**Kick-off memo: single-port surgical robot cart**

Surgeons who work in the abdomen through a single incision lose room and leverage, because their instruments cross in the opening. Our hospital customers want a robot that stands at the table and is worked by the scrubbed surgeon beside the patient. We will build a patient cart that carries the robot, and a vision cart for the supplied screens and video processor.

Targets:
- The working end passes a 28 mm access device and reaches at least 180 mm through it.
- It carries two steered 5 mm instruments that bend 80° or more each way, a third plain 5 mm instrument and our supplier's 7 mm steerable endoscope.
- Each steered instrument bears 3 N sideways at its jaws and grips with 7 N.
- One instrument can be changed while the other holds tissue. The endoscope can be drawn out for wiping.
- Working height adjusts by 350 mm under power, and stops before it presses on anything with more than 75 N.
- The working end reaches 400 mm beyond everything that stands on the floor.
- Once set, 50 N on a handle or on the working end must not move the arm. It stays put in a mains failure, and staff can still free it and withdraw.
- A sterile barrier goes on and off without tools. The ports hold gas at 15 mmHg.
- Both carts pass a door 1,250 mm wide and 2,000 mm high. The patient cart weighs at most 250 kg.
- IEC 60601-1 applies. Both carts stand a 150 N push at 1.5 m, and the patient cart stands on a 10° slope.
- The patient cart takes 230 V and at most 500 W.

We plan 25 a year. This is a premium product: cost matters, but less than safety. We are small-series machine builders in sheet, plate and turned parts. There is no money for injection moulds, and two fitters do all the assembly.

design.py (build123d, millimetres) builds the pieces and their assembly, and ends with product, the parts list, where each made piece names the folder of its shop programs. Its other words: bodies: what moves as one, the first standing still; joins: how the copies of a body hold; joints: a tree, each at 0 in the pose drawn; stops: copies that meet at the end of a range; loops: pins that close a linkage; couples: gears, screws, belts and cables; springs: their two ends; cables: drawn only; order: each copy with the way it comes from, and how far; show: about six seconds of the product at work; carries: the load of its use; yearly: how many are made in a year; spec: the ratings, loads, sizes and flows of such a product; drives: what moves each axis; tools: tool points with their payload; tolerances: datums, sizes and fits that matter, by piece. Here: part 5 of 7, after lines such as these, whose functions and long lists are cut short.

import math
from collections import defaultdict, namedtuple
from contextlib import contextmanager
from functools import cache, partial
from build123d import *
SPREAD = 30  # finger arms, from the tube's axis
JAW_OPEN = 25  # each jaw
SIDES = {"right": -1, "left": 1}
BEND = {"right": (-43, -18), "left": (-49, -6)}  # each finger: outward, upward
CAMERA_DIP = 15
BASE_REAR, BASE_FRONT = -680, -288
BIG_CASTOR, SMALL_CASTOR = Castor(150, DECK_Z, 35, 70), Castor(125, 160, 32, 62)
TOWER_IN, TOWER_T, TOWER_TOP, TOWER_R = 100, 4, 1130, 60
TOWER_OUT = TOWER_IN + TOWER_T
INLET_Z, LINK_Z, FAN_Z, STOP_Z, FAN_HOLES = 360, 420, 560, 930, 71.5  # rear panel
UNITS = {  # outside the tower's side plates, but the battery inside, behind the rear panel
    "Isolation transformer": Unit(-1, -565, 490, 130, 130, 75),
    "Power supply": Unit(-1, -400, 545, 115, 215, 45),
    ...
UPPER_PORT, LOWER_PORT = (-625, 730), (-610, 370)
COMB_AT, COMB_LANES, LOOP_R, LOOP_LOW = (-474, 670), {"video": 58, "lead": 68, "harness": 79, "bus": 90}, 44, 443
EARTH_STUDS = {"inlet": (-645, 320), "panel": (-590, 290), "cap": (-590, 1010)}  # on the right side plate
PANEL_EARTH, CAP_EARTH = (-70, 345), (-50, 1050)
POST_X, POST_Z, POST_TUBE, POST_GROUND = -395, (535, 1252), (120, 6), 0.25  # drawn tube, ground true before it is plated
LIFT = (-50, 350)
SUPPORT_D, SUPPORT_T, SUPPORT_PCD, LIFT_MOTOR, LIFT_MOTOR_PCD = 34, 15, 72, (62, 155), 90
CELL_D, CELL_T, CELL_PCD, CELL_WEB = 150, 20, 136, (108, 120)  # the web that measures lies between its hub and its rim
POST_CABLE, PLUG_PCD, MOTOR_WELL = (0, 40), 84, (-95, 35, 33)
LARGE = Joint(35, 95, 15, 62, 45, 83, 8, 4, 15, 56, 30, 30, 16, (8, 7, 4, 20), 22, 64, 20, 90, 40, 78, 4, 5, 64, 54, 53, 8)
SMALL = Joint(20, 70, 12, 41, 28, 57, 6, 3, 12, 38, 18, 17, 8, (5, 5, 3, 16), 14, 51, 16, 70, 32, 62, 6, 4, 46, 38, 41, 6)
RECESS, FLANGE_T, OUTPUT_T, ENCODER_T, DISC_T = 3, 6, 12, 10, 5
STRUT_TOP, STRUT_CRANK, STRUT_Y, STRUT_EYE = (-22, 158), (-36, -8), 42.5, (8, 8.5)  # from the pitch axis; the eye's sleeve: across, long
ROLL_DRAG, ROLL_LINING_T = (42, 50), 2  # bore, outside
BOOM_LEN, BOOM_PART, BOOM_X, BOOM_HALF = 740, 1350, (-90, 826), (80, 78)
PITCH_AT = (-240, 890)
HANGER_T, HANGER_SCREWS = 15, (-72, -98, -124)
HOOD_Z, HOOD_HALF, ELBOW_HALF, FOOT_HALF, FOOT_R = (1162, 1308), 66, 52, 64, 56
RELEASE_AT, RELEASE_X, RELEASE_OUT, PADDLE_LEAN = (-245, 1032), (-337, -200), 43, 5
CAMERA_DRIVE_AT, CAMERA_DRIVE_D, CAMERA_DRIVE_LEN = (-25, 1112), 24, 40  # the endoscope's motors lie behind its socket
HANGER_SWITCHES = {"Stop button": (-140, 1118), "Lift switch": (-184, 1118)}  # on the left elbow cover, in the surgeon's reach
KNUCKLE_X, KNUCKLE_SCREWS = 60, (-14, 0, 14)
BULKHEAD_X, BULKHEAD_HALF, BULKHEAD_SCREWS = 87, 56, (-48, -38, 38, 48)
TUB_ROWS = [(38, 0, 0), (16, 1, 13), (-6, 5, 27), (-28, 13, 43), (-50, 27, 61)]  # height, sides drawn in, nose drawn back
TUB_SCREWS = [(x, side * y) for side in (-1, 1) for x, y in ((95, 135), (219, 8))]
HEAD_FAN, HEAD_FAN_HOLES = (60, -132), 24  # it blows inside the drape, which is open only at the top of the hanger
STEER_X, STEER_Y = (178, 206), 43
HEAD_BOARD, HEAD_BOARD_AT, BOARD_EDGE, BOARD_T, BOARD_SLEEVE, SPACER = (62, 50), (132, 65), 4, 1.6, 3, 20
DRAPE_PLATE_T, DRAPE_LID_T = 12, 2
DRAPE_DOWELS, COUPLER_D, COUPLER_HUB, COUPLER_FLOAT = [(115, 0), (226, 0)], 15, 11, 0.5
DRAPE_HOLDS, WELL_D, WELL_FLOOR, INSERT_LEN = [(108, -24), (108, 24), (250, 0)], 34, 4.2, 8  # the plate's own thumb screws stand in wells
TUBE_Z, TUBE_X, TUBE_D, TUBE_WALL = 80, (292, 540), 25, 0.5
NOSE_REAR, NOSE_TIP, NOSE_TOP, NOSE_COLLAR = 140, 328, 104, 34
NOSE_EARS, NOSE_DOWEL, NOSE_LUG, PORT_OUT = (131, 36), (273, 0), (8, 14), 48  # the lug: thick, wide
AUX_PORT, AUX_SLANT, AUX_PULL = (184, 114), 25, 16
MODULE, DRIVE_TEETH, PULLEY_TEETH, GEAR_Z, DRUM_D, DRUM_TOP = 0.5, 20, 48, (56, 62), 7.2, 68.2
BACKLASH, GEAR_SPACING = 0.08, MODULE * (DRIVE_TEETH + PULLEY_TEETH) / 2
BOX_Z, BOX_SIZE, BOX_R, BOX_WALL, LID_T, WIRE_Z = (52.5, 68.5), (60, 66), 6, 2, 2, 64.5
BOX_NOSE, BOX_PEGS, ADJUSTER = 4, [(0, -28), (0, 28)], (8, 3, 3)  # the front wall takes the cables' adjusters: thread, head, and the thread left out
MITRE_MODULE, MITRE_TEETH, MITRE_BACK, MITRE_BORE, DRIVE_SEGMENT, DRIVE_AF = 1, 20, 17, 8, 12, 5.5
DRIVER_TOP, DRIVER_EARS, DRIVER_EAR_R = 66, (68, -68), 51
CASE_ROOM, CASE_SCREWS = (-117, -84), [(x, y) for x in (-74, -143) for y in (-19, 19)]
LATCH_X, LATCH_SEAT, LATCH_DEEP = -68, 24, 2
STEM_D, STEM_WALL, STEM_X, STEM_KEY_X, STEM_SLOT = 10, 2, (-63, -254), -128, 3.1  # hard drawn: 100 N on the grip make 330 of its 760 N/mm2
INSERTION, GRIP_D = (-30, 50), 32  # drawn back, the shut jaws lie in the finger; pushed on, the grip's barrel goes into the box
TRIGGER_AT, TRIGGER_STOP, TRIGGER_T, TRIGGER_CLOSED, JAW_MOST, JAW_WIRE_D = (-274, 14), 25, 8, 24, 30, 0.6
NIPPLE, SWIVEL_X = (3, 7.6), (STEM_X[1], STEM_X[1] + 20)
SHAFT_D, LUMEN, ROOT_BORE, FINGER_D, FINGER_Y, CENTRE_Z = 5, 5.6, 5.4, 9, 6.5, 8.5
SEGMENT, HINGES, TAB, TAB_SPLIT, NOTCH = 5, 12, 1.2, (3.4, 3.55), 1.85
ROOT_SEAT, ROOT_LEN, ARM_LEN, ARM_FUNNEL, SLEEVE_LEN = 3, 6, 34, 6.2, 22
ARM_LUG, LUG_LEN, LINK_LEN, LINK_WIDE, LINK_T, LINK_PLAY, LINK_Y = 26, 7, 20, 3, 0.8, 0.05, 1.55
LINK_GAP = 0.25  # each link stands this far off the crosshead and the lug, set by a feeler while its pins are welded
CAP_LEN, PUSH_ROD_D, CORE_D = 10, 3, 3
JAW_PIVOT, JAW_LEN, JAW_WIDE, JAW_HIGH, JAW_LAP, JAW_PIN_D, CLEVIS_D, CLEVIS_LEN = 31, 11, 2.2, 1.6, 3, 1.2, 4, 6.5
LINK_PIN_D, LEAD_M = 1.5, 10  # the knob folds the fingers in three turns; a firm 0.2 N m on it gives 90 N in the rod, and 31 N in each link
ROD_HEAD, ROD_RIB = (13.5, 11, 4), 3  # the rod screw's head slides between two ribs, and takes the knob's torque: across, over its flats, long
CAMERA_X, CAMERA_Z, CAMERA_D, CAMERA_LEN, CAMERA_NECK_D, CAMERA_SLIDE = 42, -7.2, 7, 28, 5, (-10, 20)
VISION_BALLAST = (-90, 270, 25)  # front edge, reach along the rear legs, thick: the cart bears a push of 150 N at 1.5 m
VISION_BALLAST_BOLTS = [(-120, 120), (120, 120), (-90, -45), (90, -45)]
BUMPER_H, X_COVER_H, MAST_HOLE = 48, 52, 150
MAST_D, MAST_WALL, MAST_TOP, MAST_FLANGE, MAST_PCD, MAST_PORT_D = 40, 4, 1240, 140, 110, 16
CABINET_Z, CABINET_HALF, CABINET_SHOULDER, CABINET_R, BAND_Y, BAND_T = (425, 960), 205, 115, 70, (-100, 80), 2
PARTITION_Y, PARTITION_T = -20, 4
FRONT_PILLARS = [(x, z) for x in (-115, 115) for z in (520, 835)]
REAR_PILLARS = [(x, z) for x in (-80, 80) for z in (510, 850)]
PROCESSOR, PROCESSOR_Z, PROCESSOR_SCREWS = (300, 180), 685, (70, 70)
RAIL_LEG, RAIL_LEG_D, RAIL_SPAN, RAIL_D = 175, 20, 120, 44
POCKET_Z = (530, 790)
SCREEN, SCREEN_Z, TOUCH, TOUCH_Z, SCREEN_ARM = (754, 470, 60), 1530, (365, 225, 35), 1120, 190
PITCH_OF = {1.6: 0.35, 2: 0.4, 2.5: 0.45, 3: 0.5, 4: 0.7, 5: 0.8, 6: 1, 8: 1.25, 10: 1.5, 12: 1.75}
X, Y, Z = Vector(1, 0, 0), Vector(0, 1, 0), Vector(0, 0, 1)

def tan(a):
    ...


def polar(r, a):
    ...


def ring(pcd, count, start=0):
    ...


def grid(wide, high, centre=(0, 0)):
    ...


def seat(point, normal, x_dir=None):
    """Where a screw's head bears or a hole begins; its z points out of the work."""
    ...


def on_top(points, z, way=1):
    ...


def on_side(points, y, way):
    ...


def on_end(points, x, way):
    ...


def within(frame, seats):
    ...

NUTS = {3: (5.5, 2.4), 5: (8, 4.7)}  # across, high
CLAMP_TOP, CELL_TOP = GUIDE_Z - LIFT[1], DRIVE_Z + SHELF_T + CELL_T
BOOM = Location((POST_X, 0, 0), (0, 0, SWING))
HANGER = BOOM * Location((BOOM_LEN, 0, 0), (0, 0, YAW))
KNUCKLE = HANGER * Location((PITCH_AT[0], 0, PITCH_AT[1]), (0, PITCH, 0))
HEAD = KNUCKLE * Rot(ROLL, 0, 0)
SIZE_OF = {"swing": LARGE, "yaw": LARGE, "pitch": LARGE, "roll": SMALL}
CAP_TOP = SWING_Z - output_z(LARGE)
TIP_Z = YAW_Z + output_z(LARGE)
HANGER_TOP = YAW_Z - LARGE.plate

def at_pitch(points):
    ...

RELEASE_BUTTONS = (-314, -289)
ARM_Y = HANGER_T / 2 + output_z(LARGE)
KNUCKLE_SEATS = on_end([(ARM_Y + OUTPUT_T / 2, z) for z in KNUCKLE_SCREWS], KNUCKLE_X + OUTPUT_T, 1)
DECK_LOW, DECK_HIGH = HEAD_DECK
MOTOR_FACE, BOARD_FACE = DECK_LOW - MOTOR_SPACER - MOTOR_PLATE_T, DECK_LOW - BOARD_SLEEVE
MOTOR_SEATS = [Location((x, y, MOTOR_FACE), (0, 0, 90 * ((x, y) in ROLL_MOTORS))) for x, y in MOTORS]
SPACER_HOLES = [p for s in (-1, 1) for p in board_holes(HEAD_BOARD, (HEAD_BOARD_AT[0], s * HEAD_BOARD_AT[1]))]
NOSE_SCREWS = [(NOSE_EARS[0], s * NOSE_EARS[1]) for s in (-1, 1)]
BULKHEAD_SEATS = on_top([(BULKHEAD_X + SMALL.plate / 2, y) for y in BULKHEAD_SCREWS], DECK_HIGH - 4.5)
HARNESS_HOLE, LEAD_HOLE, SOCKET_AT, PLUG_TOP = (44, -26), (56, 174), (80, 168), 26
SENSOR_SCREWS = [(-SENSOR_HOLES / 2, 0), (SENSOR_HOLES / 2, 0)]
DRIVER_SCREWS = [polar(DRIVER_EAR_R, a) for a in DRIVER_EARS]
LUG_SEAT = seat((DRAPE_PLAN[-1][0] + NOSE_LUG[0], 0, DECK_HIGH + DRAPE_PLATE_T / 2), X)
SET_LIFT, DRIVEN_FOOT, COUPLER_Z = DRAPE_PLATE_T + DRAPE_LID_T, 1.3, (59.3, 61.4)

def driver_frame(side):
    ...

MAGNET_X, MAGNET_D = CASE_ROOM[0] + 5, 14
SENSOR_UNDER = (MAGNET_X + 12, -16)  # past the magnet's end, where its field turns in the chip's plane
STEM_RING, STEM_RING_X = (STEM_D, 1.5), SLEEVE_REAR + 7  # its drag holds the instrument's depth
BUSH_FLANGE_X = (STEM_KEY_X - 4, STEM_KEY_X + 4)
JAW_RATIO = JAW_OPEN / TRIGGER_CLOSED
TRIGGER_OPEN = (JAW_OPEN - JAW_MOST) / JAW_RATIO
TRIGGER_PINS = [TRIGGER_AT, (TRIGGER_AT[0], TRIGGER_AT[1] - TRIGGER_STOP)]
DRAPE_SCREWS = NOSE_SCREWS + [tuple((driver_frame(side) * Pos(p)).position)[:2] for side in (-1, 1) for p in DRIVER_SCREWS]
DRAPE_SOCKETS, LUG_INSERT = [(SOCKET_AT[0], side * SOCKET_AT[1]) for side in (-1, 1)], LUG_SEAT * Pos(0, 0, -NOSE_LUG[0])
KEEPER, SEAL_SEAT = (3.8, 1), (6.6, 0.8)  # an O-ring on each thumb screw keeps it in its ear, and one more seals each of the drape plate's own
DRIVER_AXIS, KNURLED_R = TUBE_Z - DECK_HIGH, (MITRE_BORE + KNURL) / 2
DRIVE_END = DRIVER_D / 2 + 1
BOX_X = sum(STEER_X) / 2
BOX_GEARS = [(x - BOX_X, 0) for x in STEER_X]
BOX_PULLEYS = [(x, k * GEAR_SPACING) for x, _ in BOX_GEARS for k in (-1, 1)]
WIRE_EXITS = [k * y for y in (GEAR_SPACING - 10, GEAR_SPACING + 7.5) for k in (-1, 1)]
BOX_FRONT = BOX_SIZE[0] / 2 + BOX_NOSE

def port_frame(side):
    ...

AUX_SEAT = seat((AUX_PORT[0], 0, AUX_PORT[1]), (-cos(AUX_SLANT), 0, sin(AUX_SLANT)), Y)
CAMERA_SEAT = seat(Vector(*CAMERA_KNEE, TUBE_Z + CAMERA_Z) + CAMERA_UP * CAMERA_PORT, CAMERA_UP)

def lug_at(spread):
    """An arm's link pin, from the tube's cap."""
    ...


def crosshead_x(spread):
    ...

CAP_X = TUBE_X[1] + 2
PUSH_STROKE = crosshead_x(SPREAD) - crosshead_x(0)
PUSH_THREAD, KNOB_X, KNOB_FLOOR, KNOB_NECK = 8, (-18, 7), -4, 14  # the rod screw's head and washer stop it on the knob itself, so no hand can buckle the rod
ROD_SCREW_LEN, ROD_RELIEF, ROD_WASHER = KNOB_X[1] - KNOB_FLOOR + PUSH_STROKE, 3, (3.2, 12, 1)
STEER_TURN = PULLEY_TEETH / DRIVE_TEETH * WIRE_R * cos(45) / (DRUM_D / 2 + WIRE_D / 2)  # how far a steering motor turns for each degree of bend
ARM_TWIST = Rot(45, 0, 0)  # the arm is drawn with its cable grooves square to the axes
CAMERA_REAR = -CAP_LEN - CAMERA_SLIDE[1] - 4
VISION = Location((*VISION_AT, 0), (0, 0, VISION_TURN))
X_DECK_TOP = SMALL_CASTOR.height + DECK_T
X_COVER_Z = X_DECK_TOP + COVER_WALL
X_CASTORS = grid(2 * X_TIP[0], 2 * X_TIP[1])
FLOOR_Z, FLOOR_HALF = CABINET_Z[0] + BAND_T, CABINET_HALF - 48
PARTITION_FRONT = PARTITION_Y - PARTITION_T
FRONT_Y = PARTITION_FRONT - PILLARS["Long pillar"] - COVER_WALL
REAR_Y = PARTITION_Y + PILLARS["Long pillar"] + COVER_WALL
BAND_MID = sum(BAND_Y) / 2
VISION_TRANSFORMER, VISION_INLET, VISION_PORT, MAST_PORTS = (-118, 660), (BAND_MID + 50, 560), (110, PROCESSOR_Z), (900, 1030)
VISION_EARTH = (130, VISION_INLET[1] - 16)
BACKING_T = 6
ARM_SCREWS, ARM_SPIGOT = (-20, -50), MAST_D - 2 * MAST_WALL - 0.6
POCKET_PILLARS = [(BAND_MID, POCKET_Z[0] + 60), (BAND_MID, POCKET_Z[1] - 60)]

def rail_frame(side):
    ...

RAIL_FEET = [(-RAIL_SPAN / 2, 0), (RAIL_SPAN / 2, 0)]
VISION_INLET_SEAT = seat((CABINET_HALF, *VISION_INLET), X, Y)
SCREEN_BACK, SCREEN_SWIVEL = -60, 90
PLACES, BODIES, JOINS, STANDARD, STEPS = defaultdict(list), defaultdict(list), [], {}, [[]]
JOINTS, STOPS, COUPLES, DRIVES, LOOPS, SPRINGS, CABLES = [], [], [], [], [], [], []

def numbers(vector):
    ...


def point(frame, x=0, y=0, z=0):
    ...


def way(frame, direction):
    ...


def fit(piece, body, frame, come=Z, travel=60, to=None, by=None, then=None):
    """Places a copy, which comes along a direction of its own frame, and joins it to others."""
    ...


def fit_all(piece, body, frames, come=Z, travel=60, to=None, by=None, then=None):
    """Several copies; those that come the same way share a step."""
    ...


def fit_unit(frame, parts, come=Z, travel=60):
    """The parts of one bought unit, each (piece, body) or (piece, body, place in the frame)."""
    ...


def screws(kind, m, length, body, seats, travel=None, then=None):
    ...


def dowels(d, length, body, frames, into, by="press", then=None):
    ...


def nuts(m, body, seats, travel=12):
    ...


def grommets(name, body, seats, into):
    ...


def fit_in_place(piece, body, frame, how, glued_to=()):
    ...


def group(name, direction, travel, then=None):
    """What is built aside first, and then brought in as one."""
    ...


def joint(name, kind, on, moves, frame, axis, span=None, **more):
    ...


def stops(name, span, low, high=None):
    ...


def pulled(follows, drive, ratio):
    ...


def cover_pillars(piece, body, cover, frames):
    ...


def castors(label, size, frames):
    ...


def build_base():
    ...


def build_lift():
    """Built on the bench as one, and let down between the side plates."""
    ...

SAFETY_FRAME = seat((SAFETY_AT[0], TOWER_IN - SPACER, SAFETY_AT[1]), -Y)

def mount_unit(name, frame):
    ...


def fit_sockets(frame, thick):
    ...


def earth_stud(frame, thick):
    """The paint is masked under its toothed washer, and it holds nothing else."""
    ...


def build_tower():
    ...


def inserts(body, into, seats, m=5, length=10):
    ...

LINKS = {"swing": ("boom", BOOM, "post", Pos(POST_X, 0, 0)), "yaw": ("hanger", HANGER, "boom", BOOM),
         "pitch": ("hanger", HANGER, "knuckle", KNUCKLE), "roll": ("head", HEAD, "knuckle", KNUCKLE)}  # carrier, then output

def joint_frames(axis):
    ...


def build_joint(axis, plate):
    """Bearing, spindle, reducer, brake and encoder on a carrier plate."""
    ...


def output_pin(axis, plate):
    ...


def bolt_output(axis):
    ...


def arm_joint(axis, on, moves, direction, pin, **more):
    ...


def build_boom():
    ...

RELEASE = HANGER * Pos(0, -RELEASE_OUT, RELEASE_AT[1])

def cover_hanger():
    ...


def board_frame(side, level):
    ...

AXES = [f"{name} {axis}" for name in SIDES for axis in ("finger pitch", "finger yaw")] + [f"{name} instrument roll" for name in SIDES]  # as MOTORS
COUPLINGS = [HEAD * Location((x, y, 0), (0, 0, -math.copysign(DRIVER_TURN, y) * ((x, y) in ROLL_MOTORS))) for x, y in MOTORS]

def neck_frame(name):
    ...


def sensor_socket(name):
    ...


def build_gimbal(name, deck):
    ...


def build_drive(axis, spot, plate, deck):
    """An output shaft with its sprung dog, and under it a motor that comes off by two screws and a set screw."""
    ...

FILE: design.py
def build_head():
    # A finger's cables lie at 45 degrees to its hinges, so each bend takes both of its motors; they are named pitch and yaw
    # The boards limit each motor to 0.5 N m, which is 300 N in a 0.8 mm tungsten cable that breaks at 980 N. If two thirds of it pass the
    # PTFE-lined guides, a cable that pulls alone gives 0.72 N m. Bent 90 degrees on a diagonal, a finger needs 0.65 to bear 3 N at the jaws.
    # The four cables fix only the sum of a finger's hinges: 3 N bend it into an S, by 6 mm at the jaws, and the cables' stretch adds 4.6 more.
    with group("motor base", way(HEAD, X), 200):
        deck = fit("Motor deck", "head", HEAD)
        for axis, spot, plate in zip(AXES, COUPLINGS, MOTOR_SEATS):
            build_drive(axis, spot, HEAD * plate, deck)
        fit_all("Board sleeve", "head", within(HEAD, on_top(SPACER_HOLES, DECK_LOW, -1)), Z, 12)
        for level in (0, 1):
            fit_all("Board spacer", "head", within(HEAD, on_top(SPACER_HOLES, BOARD_FACE - level * (SPACER + BOARD_T), -1)), Z, 12)
            for s in (-1, 1):
                fit("Hub board" if level and s > 0 else "Motor board", "head", board_frame(s, level), Z, 20)
        screws("Cap", 3, 6, "head", within(HEAD, on_top(SPACER_HOLES, BOARD_FACE - 2 * (SPACER + BOARD_T), -1)))
        dowels(4, 12, "head", within(HEAD, on_top(DRAPE_DOWELS, DECK_HIGH - 7)), deck)
        for name in SIDES:
            build_gimbal(name, deck)
    screws("Cap", 4, 16, "head", within(HEAD, BULKHEAD_SEATS), 34, Vector(way(HEAD, X)) * 300)


def build_wrist():
    with group("wrist", way(KNUCKLE, Y), 60):
        build_joint("roll", bulkhead := fit("Bulkhead", "head", HEAD))
        grommets("Harness grommet", "head", within(HEAD, on_end([HARNESS_HOLE], BULKHEAD_X, -1)), bulkhead)
        with group("knuckle", way(HEAD, -X), 20):
            roll_pin = output_pin("roll", plate := fit("Knuckle plate", "knuckle", KNUCKLE))
            spring, _ = fit_unit(KNUCKLE * seat((KNUCKLE_X + OUTPUT_T, 0, 0), X), [("Roll spring", "knuckle"), ("Roll lining", "knuckle", Pos(0, 0, FLANGE_T - ROLL_LINING_T))], Z, 15)
            JOINS.append([spring, plate, "glue"])
            pitch_pin = output_pin("pitch", fit("Knuckle arm", "knuckle", KNUCKLE, -X, 20))
            screws("Cap", 5, 25, "knuckle", within(KNUCKLE, KNUCKLE_SEATS))
        bolt_output("roll")
    bolt_output("pitch")
    arm_joint("pitch", "hanger", "knuckle", Z, pitch_pin, after={"lift": LIFT[1]})
    arm_joint("roll", "knuckle", "head", -Z, roll_pin)


def fit_gas_spring():
    eyes = {"hanger": (HANGER, at_pitch([STRUT_TOP]), HANGER_T / 2, "Long strut spacer", 55), "knuckle": (KNUCKLE, [STRUT_CRANK], ARM_Y + OUTPUT_T, "Short strut spacer", 25)}
    for body, (frame, at, face, spacer, _) in eyes.items():
        fit(spacer, body, *within(frame, on_side(at, face, 1)), Z, 20)
        fit("Strut sleeve", body, *within(frame, on_side(at, STRUT_Y, 1)), Z, 20)
    top, crank = (within(frame, on_side(at, STRUT_Y + STRUT_EYE[1] / 2, 1))[0].position for frame, at, *_ in eyes.values())
    tube, rod = (seat(eye, top - crank, Vector(way(HANGER, X))) for eye in (top, crank))
    fit_unit(tube, [("Strut tube", "strut tube"), ("Strut rod", "strut rod", tube.inverse() * rod)], Y, 20)
    for body, (frame, at, *_, length) in eyes.items():
        screws("Cap", 6, length, body, within(frame, on_side(at, STRUT_Y + STRUT_EYE[1], 1)))
    joint("strut eye", "hinge", "hanger", "strut tube", tube, Y)
    joint("strut stroke", "slide", "strut tube", "strut rod", tube * Pos(0, 0, -90), Z)
    LOOPS.append({"between": ["strut rod", "knuckle"], "at": point(rod), "axis": way(rod, Y)})


def cover_head():
    floor = TUB_ROWS[-1][0]
    fit("Left head tub", "head", HEAD, -Z, 130)
    with group("right head tub", way(HEAD, -Z), 130):
        fit("Right head tub", "head", HEAD)
        fit("Head fan", "head", HEAD * Pos(*HEAD_FAN, floor + 3), Z, 20)
        screws("Button", 3, 10, "head", within(HEAD, on_top(grid(HEAD_FAN_HOLES, HEAD_FAN_HOLES, HEAD_FAN), floor, -1)))
    screws("Cap", 4, 12, "head", within(HEAD, on_top(TUB_SCREWS, DECK_LOW - 6, -1)))


def fit_drape():
    """The barrier between the motor base and all that is sterile. The plate is screwed down first, against the dogs' springs."""
    wells = within(HEAD, on_top(DRAPE_HOLDS, DECK_HIGH + WELL_FLOOR))
    with group("drape plate", way(HEAD, Z), 15):
        plate = fit("Drape plate", "head", HEAD * Pos(0, 0, DECK_HIGH))
        inserts("head", plate, within(HEAD, on_top(DRAPE_SCREWS, DECK_HIGH + DRAPE_PLATE_T) + [LUG_INSERT]), 4, INSERT_LEN)
        for axis, spot in zip(AXES, COUPLINGS):
            fit("Sterile coupler", axis, spot, Z, 12)
        fit("Drape lid", "head", HEAD * Pos(0, 0, DECK_HIGH + DRAPE_PLATE_T), Z, 10, plate, "glue")
        dowels(4, 12, "head", [SET * Pos(*NOSE_DOWEL, DECK_HIGH - 7)], plate, "glue")
        fit_all("Sensor socket", "head", [sensor_socket(name) for name in SIDES], Z, 18, plate, "glue")
        keepers(within(HEAD, on_top(DRAPE_HOLDS, DECK_HIGH, -1)))
        fit_all("Screw seal", "head", [well * Pos(0, 0, -SEAL_SEAT[1] / 2) for well in wells], Z, 12)
    screws("Thumb", 4, 16, "head", wells, 45, Vector(way(HEAD, X)) * 300)
    for k, name in enumerate(SIDES, 1):
        fit("Neck liner", f"{name} instrument box", neck_frame(name), X, 106, f"Gimbal neck-{k}", "press")
        fit("Neck sleeve", f"{name} instrument box", neck_frame(name), -X, 75, f"Gimbal neck-{k}", "snap")


def keepers(undersides):
    fit_all("Keeper ring", "head", [s * Pos(0, 0, -0.75 * KEEPER[1]) for s in undersides], Z, 5)


SET = HEAD * Pos(0, 0, SET_LIFT)
TUBE = SET * Pos(0, 0, TUBE_Z)
TUBE_END = TUBE * Pos(CAP_X, 0, 0)
ROD_SCREW = TUBE * seat((NOSE_REAR + KNOB_FLOOR, 0, 0), X)
CAMERA = TUBE_END * Pos(0, 0, CAMERA_Z)
CAMERA_NECK = CAMERA * Pos(CAMERA_X, 0, 0) * Rot(0, CAMERA_DIP, 0)


def finger_frame(name):
    """Its y points outward."""
    return TUBE_END * Rot(180 * (SIDES[name] < 0), 0, 0)


def arm_frame(name):
    return finger_frame(name) * Pos(ROOT_LEN, FINGER_Y, 0) * Rot(0, 0, SPREAD)


def lug_frame(name):
    return arm_frame(name) * Pos(ARM_LUG, LINK_Y - FINGER_Y, 0)


@cache
def segment_frames(name):
    """Hinges alternate: up and down first, then in and out."""
    frames, frame = [], arm_frame(name) * Pos(ARM_LEN, 0, 0)
    for k in range(HINGES):
        angle = BEND[name][0] if k % 2 else SIDES[name] * BEND[name][1]
        frames.append(frame := frame * Rot(-90 if k % 2 else 90, 0, 0) * Rot(0, 0, angle / (HINGES / 2)))
        frame = frame * Pos(SEGMENT, 0, 0)
    return frames


def jaw_frame(name):
    return segment_frames(name)[-1] * Pos(JAW_PIVOT + 4 * (name == "left"), 0, 0)


def finger_body(name, k):
    return f"{name} finger arm" if k < 0 else f"{name} finger link {k + 1}"


def straight(name):
    return {f"{name} finger yaw": -STEER_TURN * BEND[name][0], f"{name} finger pitch": -STEER_TURN * BEND[name][1]}


def hinge_pins(body, frame, fork):
    fit_all("Finger pin", body, [frame, frame * Rot(180, 0, 0)], Z, 3, fork, "weld")  # laser spot welds


def build_finger(name):
    s, base = SIDES[name], finger_frame(name)
    with group(f"{name} finger", way(TUBE, X), 30):
        root = fit("Finger root", "head", base * Pos(0, FINGER_Y, 0) * Rot(90, 0, 0))
        with group(f"{name} finger arm", way(arm_frame(name), X), 8):
            arm = fit("Finger arm", finger_body(name, -1), arm_frame(name) * ARM_TWIST.inverse())
            fit("Arm lug", finger_body(name, -1), lug_frame(name), -Y, 5, arm, "weld")
        hinge_pins(finger_body(name, -1), arm_frame(name), arm)
        for k, frame in enumerate(segment_frames(name)):
            if k < HINGES - 1:
                link = fit("Finger segment", finger_body(name, k), frame, X, 6)
            else:
                with group(f"{name} finger tip", way(frame, X), 6):
                    link = fit("Finger tip", finger_body(name, k), frame)
                    fit("Tip collar", finger_body(name, k), frame, X, SLEEVE_LEN, link, "glue")
            hinge_pins(finger_body(name, k), frame, link)
            axis, sense = (f"{name} finger yaw", 1) if k % 2 else (f"{name} finger pitch", s)
            joint(f"{name} finger hinge {k + 1}", "hinge", finger_body(name, k - 1), finger_body(name, k), frame, Z * sense)
            pulled(f"{name} finger hinge {k + 1}", f"{axis} pulley a", -PULLEY_TEETH / DRIVE_TEETH / STEER_TURN * 2 / HINGES)
        fit_in_place("Finger spine", finger_body(name, k), frame, "threaded", [link])  # through the root, once the pins are welded
    JOINS.append([root, "Tube cap-1", "weld"])


def link_finger(name):
    """The pins are laser welded in both links, and turn in the crosshead and the lug."""
    body, lug, face = f"{name} spread link", lug_frame(name), PUSH_ROD_D / 2 + LINK_GAP
    pivot = finger_frame(name) * Pos(crosshead_x(SPREAD), LINK_Y, 0) * Rot(0, 0, math.degrees(math.asin((lug_at(SPREAD)[1] - LINK_Y) / LINK_LEN)))
    links = [fit("Spread link", body, pivot * Rot(flip, 0, 0) * Pos(0, 0, face), Z, 4) for flip in (0, 180)]
    for at in (pivot, lug):
        fit("Link pin", body, at, Z, 6, links, "weld")
    joint(f"{name} finger spread", "hinge", "head", finger_body(name, -1), arm_frame(name), Z)
    joint(body, "hinge", "push rod", body, pivot, Z)
    LOOPS.append({"between": [body, finger_body(name, -1)], "at": point(lug), "axis": way(lug, Z)})


def build_working_end(knob, screw):
    with group("working end", way(TUBE, X), 460):
        cap = fit("Tube cap", "head", TUBE_END)
        for name in SIDES:
            build_finger(name)
        with group("push rod", way(TUBE, X), 460):
            rod = fit("Push rod", "push rod", TUBE)
            fit("Crosshead", "push rod", TUBE_END * Pos(crosshead_x(SPREAD), 0, 0), X, 10, rod, "weld")
        fit("Rod ferrule", "push rod", ROD_SCREW * Pos(0, 0, ROD_SCREW_LEN + ROD_HEAD[2]), -Z, 35, rod, "crimp")
        for name in SIDES:
            link_finger(name)
    JOINS.append([cap, "Insertion tube-1", "glue"])
    washer = fit("Rod washer", "push rod", behind := ROD_SCREW * Rot(180, 0, 0), Z, 20)
    nuts(PUSH_ROD_D, "push rod", [behind * Pos(0, 0, ROD_WASHER[2])], 20)
    span = (-PUSH_STROKE, 0)
    joint("deployment", "slide", "head", "push rod", TUBE_END * Pos(-CAP_LEN / 2, 0, 0), X, span, after={**straight("right"), **straight("left"), "camera pitch": -CAMERA_DIP})
    stops("deployment", span, [screw, knob], [washer, knob])


def box_frame(name):
    return SET * Pos(BOX_X, SIDES[name] * STEER_Y, 0)


def build_pulley_box(name):
    frame = box_frame(name)
    with group(f"{name} pulley box", way(HEAD, Z), 40):
        box = fit("Pulley box", "head", frame)
        dowels(3, 18, "head", within(frame, on_top(BOX_PULLEYS, BOX_Z[0] + 0.2)), box, "glue")
        for k, wall in enumerate(within(frame, on_end([(y, WIRE_Z) for y in WIRE_EXITS], BOX_FRONT, 1)), 1):
            with group(f"{name} cable adjuster {k}", way(wall, Z), ADJUSTER[0]):
                fit("Guide ferrule", "head", wall * Pos(0, 0, ADJUSTER[2]))
                nuts(3, "head", [wall * Pos(0, 0, NUTS[3][1]) * Rot(180, 0, 0)])
    JOINS.append([box, "Nose tray-1", "glue"])
    return box

def close_pulley_box(name, box):
    """The pulleys go in with the finger's cables on them."""
    s, frame = SIDES[name], box_frame(name)
    for (x, _), axis, k in zip(BOX_GEARS, ("pitch", "yaw"), (1, 0)):
        drive = f"{name} finger {axis}"
        pinion = fit("Drive gear", drive, frame * Pos(x, 0, DECK_HIGH), Z, 25)
        joint(drive, "hinge", "head", drive, frame * Pos(x, 0, DECK_HIGH - SET_LIFT - 6), Z * -s, [STEER_TURN * (limit - BEND[name][k]) for limit in (-90, 90)])
        for side, label in ((s, "a"), (-s, "b")):
            at, pulley = frame * Pos(x, side * GEAR_SPACING, 0), f"{drive} pulley {label}"
            wheel = fit("Cable pulley", pulley, at * Rot(0, 0, 180 / PULLEY_TEETH), Z, 25)
            joint(pulley, "hinge", "head", pulley, at * Pos(0, 0, GEAR_Z[1]), Z * -s)
            COUPLES.append({"follows": pulley, "drive": drive, "ratio": round(-DRIVE_TEETH / PULLEY_TEETH, 5), "between": [wheel, pinion]})
    fit("Pulley box lid", "head", frame * Pos(0, 0, BOX_Z[1]), Z, 10, box, "glue")


def fit_port(name, frame, come, shell):
    """The slit valve shuts an empty channel, and the lip seal one with an instrument in it."""
    tube, valve, lip = ("Camera connector", "Camera valve", "Camera seal") if name == "camera" else ("Connector tube", "Slit valve", "Shaft seal")
    with group(f"{name} port", come, 24):
        port = fit(tube, "head", frame)
        fit(valve, "head", frame * Pos(0, 0, -6), Z, 12, port, "press")
        seal = fit(lip, "head", frame * Pos(0, 0, -2), Z, 12, port, "press")
    JOINS.append([port, shell, "glue"])
    return port, seal


def build_nose():
    with group("finger drive", way(HEAD, Z), 12):
        tray = fit("Nose tray", "head", SET)
        keepers(within(SET, on_top(NOSE_SCREWS, DECK_HIGH, -1)) + [HEAD * LUG_INSERT * Rot(180, 0, 0)])
        boxes = {name: build_pulley_box(name) for name in SIDES}
        tube = fit("Insertion tube", "head", TUBE, Z, 30, tray, "glue")
        with group("spread knob", way(HEAD, Z), 30):
            knob = fit("Spread knob", "spread knob", TUBE * Pos(NOSE_REAR, 0, 0))
            screw = fit("Rod screw", "push rod", ROD_SCREW, Z, 15)
        build_working_end(knob, screw)
        for name, s in SIDES.items():
            close_pulley_box(name, boxes[name])
            port, _ = fit_port(name, SET * port_frame(s), way(HEAD, Z), tray)
            fit_in_place("Finger liner", "head", TUBE * Rot(90 - 90 * s, 0, 0), "threaded", [port])
        liners = [fit_in_place(piece, "head", TUBE, "threaded", ["Tube cap-1"]) for piece in ("Grasper liner", "Camera liner")]
        fit_in_place("Tube potting", "head", TUBE_END, "poured", [tube])
        cover = fit("Nose cover", "head", SET, Z, 40, [tray, tube], "glue")
        ports = {name: fit_port(name, SET * at, way(SET * at, Z), cover) for name, at in (("grasper", AUX_SEAT), ("camera", CAMERA_SEAT))}
        JOINS.extend([tail, port, "glue"] for tail, (port, _) in zip(liners, ports.values()))
    screws("Thumb", 4, 16, "head", within(SET, on_top(NOSE_SCREWS, DECK_HIGH + 6)), 80, Vector(way(HEAD, X)) * 300)
    screws("Thumb", 4, 16, "head", [HEAD * LUG_SEAT])
    joint("spread knob", "hinge", "head", "spread knob", TUBE * Pos(NOSE_REAR + 1.5, 0, 0), X)
    COUPLES.append({"follows": "deployment", "drive": "spread knob", "ratio": round(-PITCH_OF[LEAD_M] / 360, 7), "between": [screw, knob]})
    fit_grasper(*ports["grasper"])
    fit_camera(*ports["camera"])


def fit_grasper(port, seal):
    handle = fit("Grasper handle", "grasper handle", aux := SET * AUX_SEAT, Z, AUX_PULL + 4)
    fit("Grasper tip", "grasper tip", TUBE_END * Pos(0, 0, CENTRE_Z), X, 30)
    joint("grasper insertion", "slide", "head", "grasper handle", aux, Z, (-1, AUX_PULL), holds_by=[seal, handle], comes_out=True)
    joint("grasper tip", "slide", "head", "grasper tip", TUBE_END * Pos(-CAP_LEN / 2, 0, CENTRE_Z), -X, (-1, AUX_PULL))
    stops("grasper insertion", [-1], [handle, port])
    pulled("grasper tip", "grasper insertion", 1)


def fit_camera(port, seal):
    # The endoscope is used again. It is no thicker anywhere than its head, and goes in and out by its port, head first, with its plug left on the hanger:
    # a fogged lens is drawn out and wiped while the tube stays in the patient. Tendons in the tail bend its head, from the motors behind that plug.
    neck = CAMERA.inverse() * CAMERA_NECK
    scope = fit_unit(CAMERA, [("Camera shaft", "camera"), ("Camera knuckle", "camera knuckle", neck), ("Camera head", "camera head", neck * Pos(6, 0, 0))], X, 5 - CAMERA_REAR)
    collar = fit("Camera stop", "camera stop", at := SET * CAMERA_SEAT, Z, 10)
    joint("camera insertion", "slide", "head", "camera stop", at, -Z, CAMERA_SLIDE, holds_by=[seal, collar], comes_out=True)
    joint("camera shaft", "slide", "head", "camera", CAMERA * Pos(-CAP_LEN / 2, 0, 0), X, CAMERA_SLIDE)
    stops("camera insertion", CAMERA_SLIDE[1:], [collar, port])
    pulled("camera shaft", "camera insertion", 1)
    joint("camera pitch", "hinge", "camera", "camera knuckle", CAMERA_NECK, Y, (-90 - CAMERA_DIP, 90 - CAMERA_DIP))
    joint("camera yaw", "hinge", "camera knuckle", "camera head", CAMERA_NECK * Pos(6, 0, 0), Z, (-90, 90))
    for axis, pair in (("camera pitch", scope[:2]), ("camera yaw", scope[1:])):
        DRIVES.append({"joint": axis, "by": pair, "rated": 0.06, "peak": 0.09, "speed": 30, "brake": False})


def build_roll_driver(name):
    frame, drive, turns = SET * driver_frame(SIDES[name]), f"{name} instrument roll", f"{name} drive tube"
    apex = frame * Pos(0, 0, DRIVER_AXIS)
    aside = Vector(way(frame, Y)) * SIDES[name] * 200
    with group(f"{name} roll driver", way(HEAD, Z), 12, aside):
        base = fit("Driver base", "head", frame)
        keepers(within(frame, on_top(DRIVER_SCREWS, 0, -1)))
        shaft = fit("Driver shaft", drive, frame, -Z, 25)
        pinion = fit("Mitre gear", drive, apex, Z, 20, shaft, "press")
        with group(f"{name} drive tube", way(HEAD, Z), 30):
            tube = fit("Drive tube", turns, apex)
            wheel = fit("Mitre gear", turns, apex * Rot(0, -90, 0) * Rot(0, 0, 180 / MITRE_TEETH), -Z, 40, tube, "press")
            with group(segment := f"{name} drive segment", way(apex, -X), DRIVE_END):  # it comes in with the instrument's shaft
                fit("Drive segment", segment, apex, -X, 15, fit("Bared coil", segment, apex), "crimp")
        dome = fit("Driver dome", "head", frame, Z, 30, base, "glue")
        fit("Driver cap", "head", frame * Pos(0, 0, DRIVER_TOP), Z, 10, dome, "glue")
    screws("Thumb", 4, 16, "head", within(frame, on_top(DRIVER_SCREWS, 6)), 80, Vector(way(HEAD, X)) * 300)
    joint(drive, "hinge", "head", drive, frame * Pos(0, 0, -SET_LIFT - 6), Z, (-180, 180))
    joint(turns, "hinge", "head", turns, apex, X)
    joint(segment, "slide", turns, segment, apex, X, INSERTION)
    pulled(segment, f"{name} insertion", 1)
    COUPLES.append({"follows": turns, "drive": drive, "ratio": 1, "between": [wheel, pinion]})


def build_instrument(name):
    neck, box, roll, handle, lever = neck_frame(name), f"{name} instrument box", f"{name} handle roll", f"{name} handle", f"{name} trigger"
    with group(f"{name} instrument box", way(neck, -X), 100):
        fit("Box bottom", box, neck)
        fit("Sensor board", box, sensor := neck * Pos(SENSOR_UNDER[0], 0, SENSOR_UNDER[1]) * Rot(0, 0, 90), Z, 40)
        screws("Tapping", 2.2, 6.5, box, within(sensor, on_top(SENSOR_SCREWS, BOARD_T)))
        with group(f"{name} handle", way(neck, Z), 60):
            grip = fit("Pistol grip", handle, neck)
            with group(lever, way(neck, -Z), 50):
                trigger = fit("Trigger", lever, pivot := neck * Pos(TRIGGER_AT[0], 0, TRIGGER_AT[1]))
                fit("Wire nipple", lever, neck * seat((TRIGGER_AT[0], -NIPPLE[1] / 2, 0), Y), Z, 12)
            pins = dowels(3, 30, handle, within(neck, on_side(TRIGGER_PINS, -15, 1)), grip, "glue")
            with group(f"{name} handle stem", way(neck, X), 60):
                stem = fit("Handle stem", handle, neck, to=grip, by="glue")
                fit("Shaft swivel", handle, neck * seat((SWIVEL_X[0], 0, 0), X), -Z, 25, stem, "glue")
            with group(f"{name} roll sleeve", way(neck, X), 230):
                sleeve_copy = fit("Roll sleeve", roll, neck)
                drag = fit("Stem ring", roll, neck * seat((STEM_RING_X, 0, 0), -X), Z, 10)
            key = dowels(3, 8, roll, within(neck, on_top([(STEM_KEY_X, 0)], 3.3)), sleeve_copy)[0]
            fit("Ring magnet", roll, neck * seat((MAGNET_X, 0, 0), X), Z, 190, sleeve_copy, "press")
        with group(f"{name} box top", way(neck, Z), 40):
            top = fit("Box top", box, neck)
            inserts(box, top, within(neck, on_top([(LATCH_X, 0)], LATCH_SEAT)))
        screws("Tapping", 2.9, 13, box, within(neck, on_top(CASE_SCREWS, -6, -1)))
    fit("Latch plunger", box, neck * Pos(LATCH_X, 0, LATCH_SEAT), Z, 18)
    fit("Sensor plug", "head", sensor_socket(name), Z, 12)
    joint(roll, "hinge", box, roll, neck * Pos(BUSH_FLANGE_X[0] - 8, 0, 0), X, holds_by="hand", after={"lift": LIFT[1]})
    joint(insert := f"{name} insertion", "slide", roll, handle, neck * Pos(STEM_KEY_X, 0, 0), X, INSERTION, holds_by=[drag, stem],
          after={"lift": LIFT[1], lever: TRIGGER_CLOSED, **straight(name)})
    stops(insert, INSERTION, [key, stem])
    joint(lever, "hinge", handle, lever, pivot, Y, (TRIGGER_OPEN, TRIGGER_CLOSED), holds_by="hand")
    stops(lever, (TRIGGER_OPEN, TRIGGER_CLOSED), [pins[1], trigger])
    sheath, tip, jaws = f"{name} instrument sheath", f"{name} instrument tip", jaw_frame(name)
    with group(tip, way(jaws, X), 30):
        shaft = fit_unit(jaws, [("Shaft sheath", sheath), ("Shaft core", tip)])
        clevis = fit("Clevis", tip, jaws, X, 10, shaft[1], "weld")
        for flip, label in ((0, "upper"), (180, "lower")):
            fit("Jaw", jaw := f"{name} {label} jaw", jaws * Rot(flip, 0, 0) * Rot(0, -JAW_OPEN, 0), X, 10)
            joint(jaw, "hinge", tip, jaw, jaws * Rot(flip, 0, 0), Y)
            pulled(jaw, lever, JAW_RATIO)  # the jaws shut early in the squeeze, and the rest of it loads their wires
        fit("Jaw pin", tip, jaws * Rot(90, 0, 0), Z, 6, clevis, "weld")  # laser spot weld
    joint(sheath, "slide", finger_body(name, HINGES - 1), sheath, segment_frames(name)[-1] * Pos(16, 0, 0), X, INSERTION)
    joint(tip, "hinge", sheath, tip, jaws * Pos(-18, 0, 0), X)
    pulled(sheath, insert, 1)
    pulled(tip, f"{name} drive tube", 1)


PROCESSOR_FRAME = VISION * seat((0, PARTITION_FRONT, PROCESSOR_Z), -Y)


def build_vision_cart():
    front, back = VISION * seat((0, PARTITION_FRONT, 0), -Y), VISION * seat((0, PARTITION_Y, 0), -Y)
    fit("Vision deck", "cart", VISION * Pos(0, 0, SMALL_CASTOR.height))
    fit("Vision ballast", "cart", VISION * Pos(0, 0, under := SMALL_CASTOR.height - VISION_BALLAST[2]), -Z, 60)
    screws("Cap", 8, 40, "cart", within(VISION, on_top(VISION_BALLAST_BOLTS, under, -1)))
    castors("Vision", SMALL_CASTOR, [VISION * Location((x, y, SMALL_CASTOR.height), (0, 0, 90 + 25 * math.copysign(1, -x))) for x, y in X_CASTORS])
    bumper = fit("Vision bumper", "cart", VISION * Pos(0, 0, X_COVER_Z - BUMPER_H), Z, 80, "Vision deck-1", "glue")
    cover = fit("Vision base cover", "cart", VISION * Pos(0, 0, X_COVER_Z), Z, 60, bumper, "glue")
    fit("Vision neck", "cart", VISION * Pos(0, 0, X_COVER_Z + X_COVER_H + 0.1), Z, 30, cover, "glue")
    with group("vision frame", Z, 280):
        mast = fit("Mast", "cart", VISION)
        fit("Mast flange", "cart", VISION * Pos(0, 0, X_DECK_TOP), -Z, 30, mast, "weld")
        with group("cabinet", Z, 850):
            band = fit("Cabinet band", "cart", VISION)
            floor = fit("Cabinet floor", "cart", VISION * Pos(0, 0, FLOOR_Z), Y, 200, band, "weld")
            fit("Cabinet partition", "cart", back, Z, 100, [band, floor], "weld")
        JOINS.extend([[floor, mast, "weld"], [band, mast, "weld"]])
        fit("Touch mount", "cart", touch := VISION * seat((0, -MAST_D / 2, TOUCH_Z), -Y), Z, 20, mast, "weld")
    screws("Cap", 8, 35, "cart", within(VISION, on_top(ring(MAST_PCD, 4, 45), SMALL_CASTOR.height, -1)))
    fit_all("Cable grommet", "cart", within(VISION, on_side([(0, z) for z in MAST_PORTS], MAST_D / 2 - 6.5, 1)), Z, 12, mast, "press")
    for side in (-1, 1):
        with group(f"vision handle {side + 2}", way(VISION * rail_frame(side), Z), 30):
            grip = fit("Rail grip", "cart", VISION * rail_frame(side) * Pos(0, 0, RAIL_LEG - 5))
            fit_all("Rail leg", "cart", within(VISION * rail_frame(side), on_top(RAIL_FEET, 0)), -Z, 40, grip, "glue")
        for foot in RAIL_FEET:
            inside, out = *within(VISION * rail_frame(side), on_top([foot], -BAND_T, -1)), Vector(way(VISION, Y)) * foot[0] * 3
            fit("Rail backing", "cart", inside, Z, 5, then=out)
            screws("Cap", 8, 25, "cart", [inside * Pos(0, 0, BACKING_T)], then=out)
    with group("cabinet pocket", way(VISION, -X), 40):
        pocket = fit("Cabinet pocket", "cart", VISION * seat((-CABINET_HALF, BAND_MID, sum(POCKET_Z) / 2), -X, Y))
        cover_pillars("Short pillar", "cart", pocket, within(VISION, on_end(POCKET_PILLARS, -CABINET_HALF, -1)))
    screws("Cap", 5, 12, "cart", within(VISION, on_end(POCKET_PILLARS, BAND_T - CABINET_HALF, 1)))
    fit_sockets(VISION * VISION_INLET_SEAT, BAND_T)
    earth_stud(*within(VISION, on_side([VISION_EARTH], PARTITION_Y, 1)), PARTITION_T)
    grommets("Port grommet", "cart", within(VISION, on_side([VISION_PORT], PARTITION_Y, 1)), "Cabinet partition-1")
    mount_unit("Isolation transformer", VISION * seat((VISION_TRANSFORMER[0], PARTITION_Y, VISION_TRANSFORMER[1]), Y, -X))
    fit_all("Long pillar", "cart", within(VISION, on_side(REAR_PILLARS, PARTITION_Y, 1)), Z, 20)
    screws("Cap", 5, 16, "cart", within(front, on_top(REAR_PILLARS, 0)))
    face = PARTITION_FRONT - FRONT_Y + 2
    fit_unit(PROCESSOR_FRAME, [("Video processor", "cart"), *[("Rack handle", "cart", Pos(k * (PROCESSOR[0] / 2 - 9), 0, face)) for k in (-1, 1)]])
    screws("Cap", 5, 12, "cart", within(back, on_top(grid(*PROCESSOR_SCREWS, (0, PROCESSOR_Z)), 0, -1)))
    with group("cabinet front", way(VISION, -Y), 240):
        shell = fit("Cabinet front", "cart", VISION * seat((0, BAND_Y[0] - 0.5, 0), -Y))
        cover_pillars("Long pillar", "cart", shell, within(front, on_top(FRONT_PILLARS, 0)))
    screws("Cap", 5, 16, "cart", within(back, on_top(FRONT_PILLARS, 0, -1)))
    fit("Cabinet rear", "cart", VISION * seat((0, BAND_Y[1] + 0.5, 0), Y, -X), Z, 100)
    screws("Button", 5, 16, "cart", within(VISION, on_side(REAR_PILLARS, REAR_Y, 1)))
    fit("Touch screen", "cart", touch * Pos(0, 0, PARTITION_T))
    screws("Cap", 4, 12, "cart", within(touch, on_top(grid(100, 100), 0, -1)))
    arm = fit_unit(VISION * Pos(0, 0, MAST_TOP), [("Screen arm", "cart"), ("Screen head", "screen")], Z, 90)
    screws("Button", 6, 16, "cart", within(VISION, on_side([(0, MAST_TOP + z) for z in ARM_SCREWS], MAST_D / 2, 1)))
    fit("Main screen", "screen", screen := VISION * seat((0, SCREEN_BACK, SCREEN_Z), -Y))
    screws("Cap", 4, 12, "screen", within(screen, on_top(grid(200, 100), -4, -1)))
    joint("screen swivel", "hinge", "cart", "screen", VISION * Pos(SCREEN_ARM, 0, MAST_TOP + 20), Z, span := (-SCREEN_SWIVEL, SCREEN_SWIVEL), holds_by=arm)
    stops("screen swivel", span, arm)


build_base()
build_lift()
build_tower()
build_boom()
build_wrist()
fit_gas_spring()
cover_hanger()
build_head()
cover_head()
fit_drape()
build_nose()
for hand in SIDES:
    build_roll_driver(hand)
    build_instrument(hand)
build_vision_cart()


# ================================================================ wiring
# Rails
#   230 V, 2.2 A: fused inlet > isolation transformer > power supply. The inlet's earth goes to its stud on the right side plate;
#     the rear panel and the tower cap each have an earth lead from a further stud.
#   24 V logic, 5 A: power supply (the fused battery backs it for half an hour) > safety board, which fuses the computer (3 A), the head (1.5 A),
#     the brakes (3 A) and the stop chain with the tower fan (1 A).
#   24 V drives, 13 A: power supply > contactor > lift drive (10 A) and, through the safety board, the motor boards and the endoscope's motors (3 A).
#   3.3 V and 5 V, 1 A: a converter on each board, for its controller, Hall sensors, encoders and angle sensors.
# Loads and inputs
#   Stop buttons, on the rear panel and on the hanger: two channels in series, each of which breaks the contactor's coil.
#   Release buttons: one lies in the brakes' feed and the other in their return, so no single fault frees the arm, and the safety board reports
#     one that sticks. They work on the battery, also after a stop and with the controller dead, so the tube can always be drawn out.
#   Lift motor, its encoder and brake: lift drive, by the motor lead. Load cell: lift drive, by its own lead.
#   Lift switch on the hanger: the lift drive's jog inputs. It is fed from the brakes' line, and so is dead while the arm is locked.
#   Swing, yaw and pitch brakes, encoders and the two release buttons: safety board, by the joint bus, which loops through each brake's terminals.
#   Roll brake, roll encoder, head fan: hub board. Head harness: 24 V logic, 24 V drives, the brakes' feed and return, CAN.
#   Four steering motors, their absolute encoders and the handles' pan and tilt sensors: the upper motor board of their side, 1 A peak a motor.
#   Two roll motors, and the handles' roll sensors by the contacts in the drape plate: the lower motor board. A new set is homed by one slow turn each way, until its dogs drop in.
#   Endoscope's motors: 24 V drives and CAN, by the hanger lead; they are steered from the touch screen. Its video and light: the video lead
#     to the link socket, which a loose cable joins to the vision cart's.
#   Vision cart, 230 V, 1 A: fused inlet > isolation transformer > video processor, which feeds both screens.
SAFETY_PLUGS = {"supply": (-28, -26), "contactor": (-6, -26), "lift": (14, -27), "computer": (30, -27),
                "head": (27, 24), "joints": (5, 24), "stop": (-15, 24), "fan": (-29, 27), "hanger": (-4, 10)}
MOTOR_PLUGS = {"bus": (-23, 0), "motor a": (21, -8.8), "motor b": (21, 8.8), "sensor a": (-12, -19), "sensor b": (-12, 19)}
HUB_PLUGS = {"harness": (2, 0), "bus a": (-23, -8), "bus b": (-23, 8), "bus c": (-12, -19), "brake": (8, 19), "encoder": (22, 8), "fan": (-12, 19)}
WORLD, INSULATED, STRAND, EARTH = Location(), "black rubber", "stainless steel", "#7ba428 plastic"


def cable(d, *legs, finish=INSULATED):
    """Each leg is a body, a frame and the corners in that frame; a corner with no radius of its own is rounded to a little over three diameters.
    A corner of radius 0 is the mouth of a guide, which the cable passes along the frame's x."""
    corners = [(body, (frame * Pos(p[:3])).position) for body, frame, *points in legs for p in points]
    radii = [p[3] if len(p) > 3 else 3.4 * d for _, _, *points in legs for p in points]
    guides = [way(frame, X) if p[3:] == (0,) else None for _, frame, *points in legs for p in points]
    runs = [b - a for (_, a), (_, b) in zip(corners, corners[1:])]
    wants = [0, *(radius * tan(back.get_angle(ahead) / 2) for radius, back, ahead in zip(radii[1:], runs, runs[1:])), 0]
    shares = [min(1, 0.96 * run.length / (a + b + 1e-9)) for run, a, b in zip(runs, wants, wants[1:])]  # two bends share the run between them
    marks = [(*corners[0], runs[0])]
    for k, ((body, here), back, ahead) in enumerate(zip(corners[1:], runs, runs[1:])):
        reach, back, ahead = wants[k + 1] * min(shares[k:k + 2]), back.normalized(), ahead.normalized()
        marks += [(body, here - back * reach, back), (body, here + ahead * reach, ahead)] if reach > d / 3 else [(body, here, Vector(guides[k + 1] or back + ahead))]
    marks.append((*corners[-1], runs[-1]))
    CABLES.append({"d": d, "finish": finish, "through": [[body, numbers(at), numbers(heading.normalized())] for body, at, heading in marks]})


def plug(body, board, at, rise):
    """The way down into a socket on a board."""
    return body, board, (*at, BOARD_T + rise), (*at, BOARD_T)


def back_from(leg):
    return (*leg[:2], *leg[:1:-1])


def from_unit(name, along, out, level):
    """Up from the terminals on a unit's top to a level."""
    u = UNITS[name]
    return [(u.x + along, u.side * (TOWER_OUT + out), z) for z in (u.z + u.high / 2, level)]


def to_port(name, along, out, dx, dz):
    return from_unit(name, along, out, UPPER_PORT[1] + dz) + [(UPPER_PORT[0] + dx, UNITS[name].side * (TOWER_OUT + out), UPPER_PORT[1] + dz)]


def to_stud(name):
    """Across the tower and into the lug on a stud of the right side plate."""
    x, z = EARTH_STUDS[name]
    return (x + 40, -50, z), (x + 40, 3 - TOWER_IN, z), (x + 16, 3 - TOWER_IN, z)


def from_lug(y, z):
    return (BASE_REAR + 3, y + 16, z), (BASE_REAR + 3, y + 34, z), (BASE_REAR + 40, y + 34, z - 8)


def wire_tower():
    inlet, (low_x, low_z), (up_x, up_z), pod = BASE_REAR + 33, LOWER_PORT, UPPER_PORT, TOWER_OUT + 40
    coil, computer, drive, battery = (UNITS[n] for n in ("Isolation transformer", "Computer", "Lift drive", "Battery"))
    cable(6, ("cart", WORLD, (inlet, 0, INLET_Z + 5), (low_x, 0, INLET_Z + 5), (low_x, -pod, low_z), (coil.x, -pod, low_z), (coil.x, -pod, coil.z - coil.high / 2)))
    cable(3, ("cart", WORLD, (inlet, -6, INLET_Z - 16), (inlet + 16, -6, INLET_Z - 16), *to_stud("inlet")), finish=EARTH)
    cable(3, ("cart", WORLD, *from_lug(*PANEL_EARTH), (low_x - 20, -30, 260), (low_x + 60, -10, 260), *to_stud("panel")), finish=EARTH)
    cable(3, ("cart", WORLD, *from_lug(*CAP_EARTH), (low_x + 50, -10, CAP_EARTH[1] - 20), *to_stud("cap")), finish=EARTH)
    cable(5, ("cart", WORLD, (coil.x + coil.wide / 2, -pod, coil.z), (coil.x + 88, -pod, coil.z), (coil.x + 88, -pod, 680), *from_unit("Power supply", -40, 26, 680)[::-1]))
    cable(6, ("cart", WORLD, *from_unit("Power supply", -20, 24, 705), *from_unit("Contactor", 12, 24, 705)[::-1]))
    for name, along, out, dx, dz, socket, d in (("Power supply", 0, 22, -9, -6, "supply", 6), ("Contactor", 0, 36, 0, -11, "contactor", 6),
                                                ("Lift drive", 20, 16, 9, -7, "lift", 4), ("Computer", -40, 26, 10, 4, "computer", 5)):
        cable(d, ("cart", WORLD, *to_port(name, along, out, dx, dz), (up_x + dx, 36, up_z + dz)), plug("cart", SAFETY_FRAME, SAFETY_PLUGS[socket], 42))
    cable(6, ("cart", WORLD, *to_port("Contactor", -12, 50, -1, -1), (up_x - 1, pod - 16, up_z - 1), *from_unit("Lift drive", 0, 20, 722)[::-1]))
    cable(6, ("cart", WORLD, *to_port("Power supply", 20, 14, -8, 3), (up_x - 8, -60, up_z + 3), (up_x - 8, -60, battery.z + battery.high / 2)))
    cell_z, (cell_x, cell_y) = CELL_TOP - CELL_T / 2, polar(CELL_D / 2, 105)
    cable(3, ("cart", WORLD, (drive.x + 20, pod - 24, drive.z - drive.high / 2), (drive.x + 20, pod - 24, low_z - 7), (low_x + 7, pod - 24, low_z - 7), (low_x + 7, 70, low_z - 7),
              (low_x + 50, 70, cell_z), (POST_X - 100, 90, cell_z), (POST_X + cell_x - 5, 90, cell_z), (POST_X + cell_x, cell_y, cell_z)))
    motor_z = CELL_TOP - CELL_T - LIFT_MOTOR[1] + 60
    cable(7, ("cart", WORLD, (drive.x + drive.wide / 2, pod - 20, drive.z), (-505, pod - 20, drive.z), (-505, pod - 12, low_z + 6), (low_x + 6, pod - 12, low_z + 6),
              (low_x + 6, 50, low_z + 6), (low_x + 40, 0, motor_z), (POST_X - 28, 0, motor_z)))
    cable(4, ("cart", WORLD, (BASE_REAR + 25, 4, LINK_Z), (low_x - 8, 4, LINK_Z), (low_x - 8, 70, low_z - 6), (low_x - 8, pod + 6, low_z - 6),
              (computer.x, pod + 6, low_z - 6), (computer.x, pod + 6, computer.z - computer.high / 2)))
    cable(4, ("cart", WORLD, (BASE_REAR + 37, 0, STOP_Z), (-630, 0, STOP_Z)), plug("cart", SAFETY_FRAME, SAFETY_PLUGS["stop"], 78))
    cable(2.5, ("cart", WORLD, (BASE_REAR + 14, 0, FAN_Z + 40), (BASE_REAR + 14, 0, 857)), plug("cart", SAFETY_FRAME, SAFETY_PLUGS["fan"], 50))


def down_the_comb(lane):
    """Tied to the comb, and down into the rolling loop."""
    x, y, z = COMB_AT[0] - 8, COMB_LANES[lane], COMB_AT[1]
    return "cart", WORLD, (x - 66, y - 22, z + 110), (x, y, z + 70), (x, y, LOOP_LOW, LOOP_R)


def up_the_post(x, y):
    """From the rolling loop under the post's foot to just below the swing spindle."""
    hole_x, hole_y = POST_X + POST_CABLE[0] + x, POST_CABLE[1] + y
    return "post", WORLD, (hole_x, hole_y, LOOP_LOW, LOOP_R), (hole_x, hole_y, 1000), (POST_X + x, y, 1150), (POST_X + x, y, CAP_TOP - 30)


def along_boom(x, y, lane, start=True):
    crest = BOOM_PART + 13
    rise = [(x, y, CAP_TOP + 70), (x, y, crest)] if start else []
    return "boom", BOOM, *rise, (170, lane, crest), (620, lane, crest), (BOOM_LEN + x, y, crest - 3), (BOOM_LEN + x, y, TIP_Z)


def brake_terminal(axis, angle, along, lead):
    j, (body, *_) = SIZE_OF[axis], LINKS[axis]
    return body, joint_frames(axis)[0], *[(*polar(j.brake / 2 + out, angle), -j.plate - along) for out in (lead, 0)]


def encoder_jumper(axis, angle):
    j = SIZE_OF[axis]
    z = -j.plate - j.brake_len - 3.5
    cable(2.5, (LINKS[axis][0], joint_frames(axis)[0], (*polar(j.encoder / 2, angle), z), (*polar(j.brake / 2 + 8, angle), z)), brake_terminal(axis, angle, j.brake_len - 14, 8))


def wire_arm():
    hub, spindle_end, hood, foot_x = board_frame(1, 1), HANGER_TOP - LARGE.brake_len - ENCODER_T, HOOD_Z[0] + 28, PITCH_AT[0]
    harness, lead, video, bus = (-3.5, 0.5), (3, 3.4), (0.3, -5), (4.7, -1.8)  # side by side in the spindles
    (stop_x, stop_z), (lift_x, lift_z), (drive_y, drive_z) = *HANGER_SWITCHES.values(), CAMERA_DRIVE_AT
    cable(7, back_from(plug("cart", SAFETY_FRAME, SAFETY_PLUGS["head"], 26)), down_the_comb("harness"), up_the_post(*harness), along_boom(*harness, 18),
          ("hanger", HANGER, (*harness, spindle_end), (*harness, hood + 2), (-80, 16, hood + 2), (-80, 16, 1143), (foot_x - 2, 18, 1143), (foot_x - 2, 24, 1070), (foot_x, 46, 1010), (foot_x, 46, PITCH_AT[1] - 4)),
          ("head", HEAD, (BULKHEAD_X - 8, *HARNESS_HOLE), (BULKHEAD_X + SMALL.plate + 4, *HARNESS_HOLE)), plug("head", hub, HUB_PLUGS["harness"], 22))
    cable(4, ("cart", WORLD, (BASE_REAR + 25, -4, LINK_Z), (-635, -4, LINK_Z), (-635, 10, 760), (-590, 50, 790)), down_the_comb("video"), up_the_post(*video), along_boom(*video, -28),
          ("hanger", HANGER, (*video, spindle_end), (*video, hood), (-86, -16, hood), (-86, -20, 1150), (-86, drive_y, drive_z + CAMERA_DRIVE_D / 2)))
    cable(5, back_from(plug("cart", SAFETY_FRAME, SAFETY_PLUGS["hanger"], 50)), down_the_comb("lead"), up_the_post(*lead), along_boom(*lead, 28),
          ("hanger", HANGER, (*lead, spindle_end), (*lead, hood - 6), (-96, 19, hood - 6), (-96, 19, 1152), (stop_x, 32, 1150), (stop_x, 32, stop_z + 9)))
    cable(3, ("hanger", HANGER, (stop_x - 9, 22, stop_z), (lift_x + 9, 22, lift_z)))
    cable(3, ("hanger", HANGER, (stop_x, 22, stop_z - 9), (stop_x + 8, 22, 1087), (-104, drive_y, 1088), (-80, drive_y, 1089), (-80, drive_y, drive_z - CAMERA_DRIVE_D / 2)))
    cable(4, back_from(plug("cart", SAFETY_FRAME, SAFETY_PLUGS["joints"], 16)), down_the_comb("bus"), up_the_post(*bus),
          ("boom", BOOM, (*bus, CAP_TOP + 70), (*bus, BOOM_PART + 8), (62, 1, BOOM_PART + 8)), brake_terminal("swing", 0, 26, 17))
    cable(4, back_from(brake_terminal("swing", -25, 30, 30)), along_boom(*bus, -18, False),
          ("hanger", HANGER, (*bus, spindle_end), (*bus, spindle_end - 18), (64, 1, spindle_end - 18)), brake_terminal("yaw", 0, 26, 19))
    cable(4, back_from(brake_terminal("yaw", -20, 26, 20)),
          ("hanger", HANGER, (61, -22, hood - 12), (-128, -16, hood - 12), (-128, -16, 1143), (-205, -14, 1143), (-205, -14, 985)), brake_terminal("pitch", -60, 26, 30))
    x, z = RELEASE_AT
    cable(3, ("hanger", HANGER, (RELEASE_BUTTONS[1] + 6, -RELEASE_OUT, z), (x, -RELEASE_OUT, z), (x, 18, z), (-204, 30, z + 20), (-204, 30, 1150), (-128, 18, 1150),
              (-128, 18, hood - 14), (56, 22, hood - 14)), brake_terminal("yaw", 20, 26, 14))
    cable(3, ("hanger", RELEASE, (RELEASE_BUTTONS[0] + 6, 0, 0), (RELEASE_BUTTONS[1] - 6, 0, 0)))
    for axis, angle in (("swing", 22), ("yaw", 40), ("pitch", -104)):
        encoder_jumper(axis, angle)
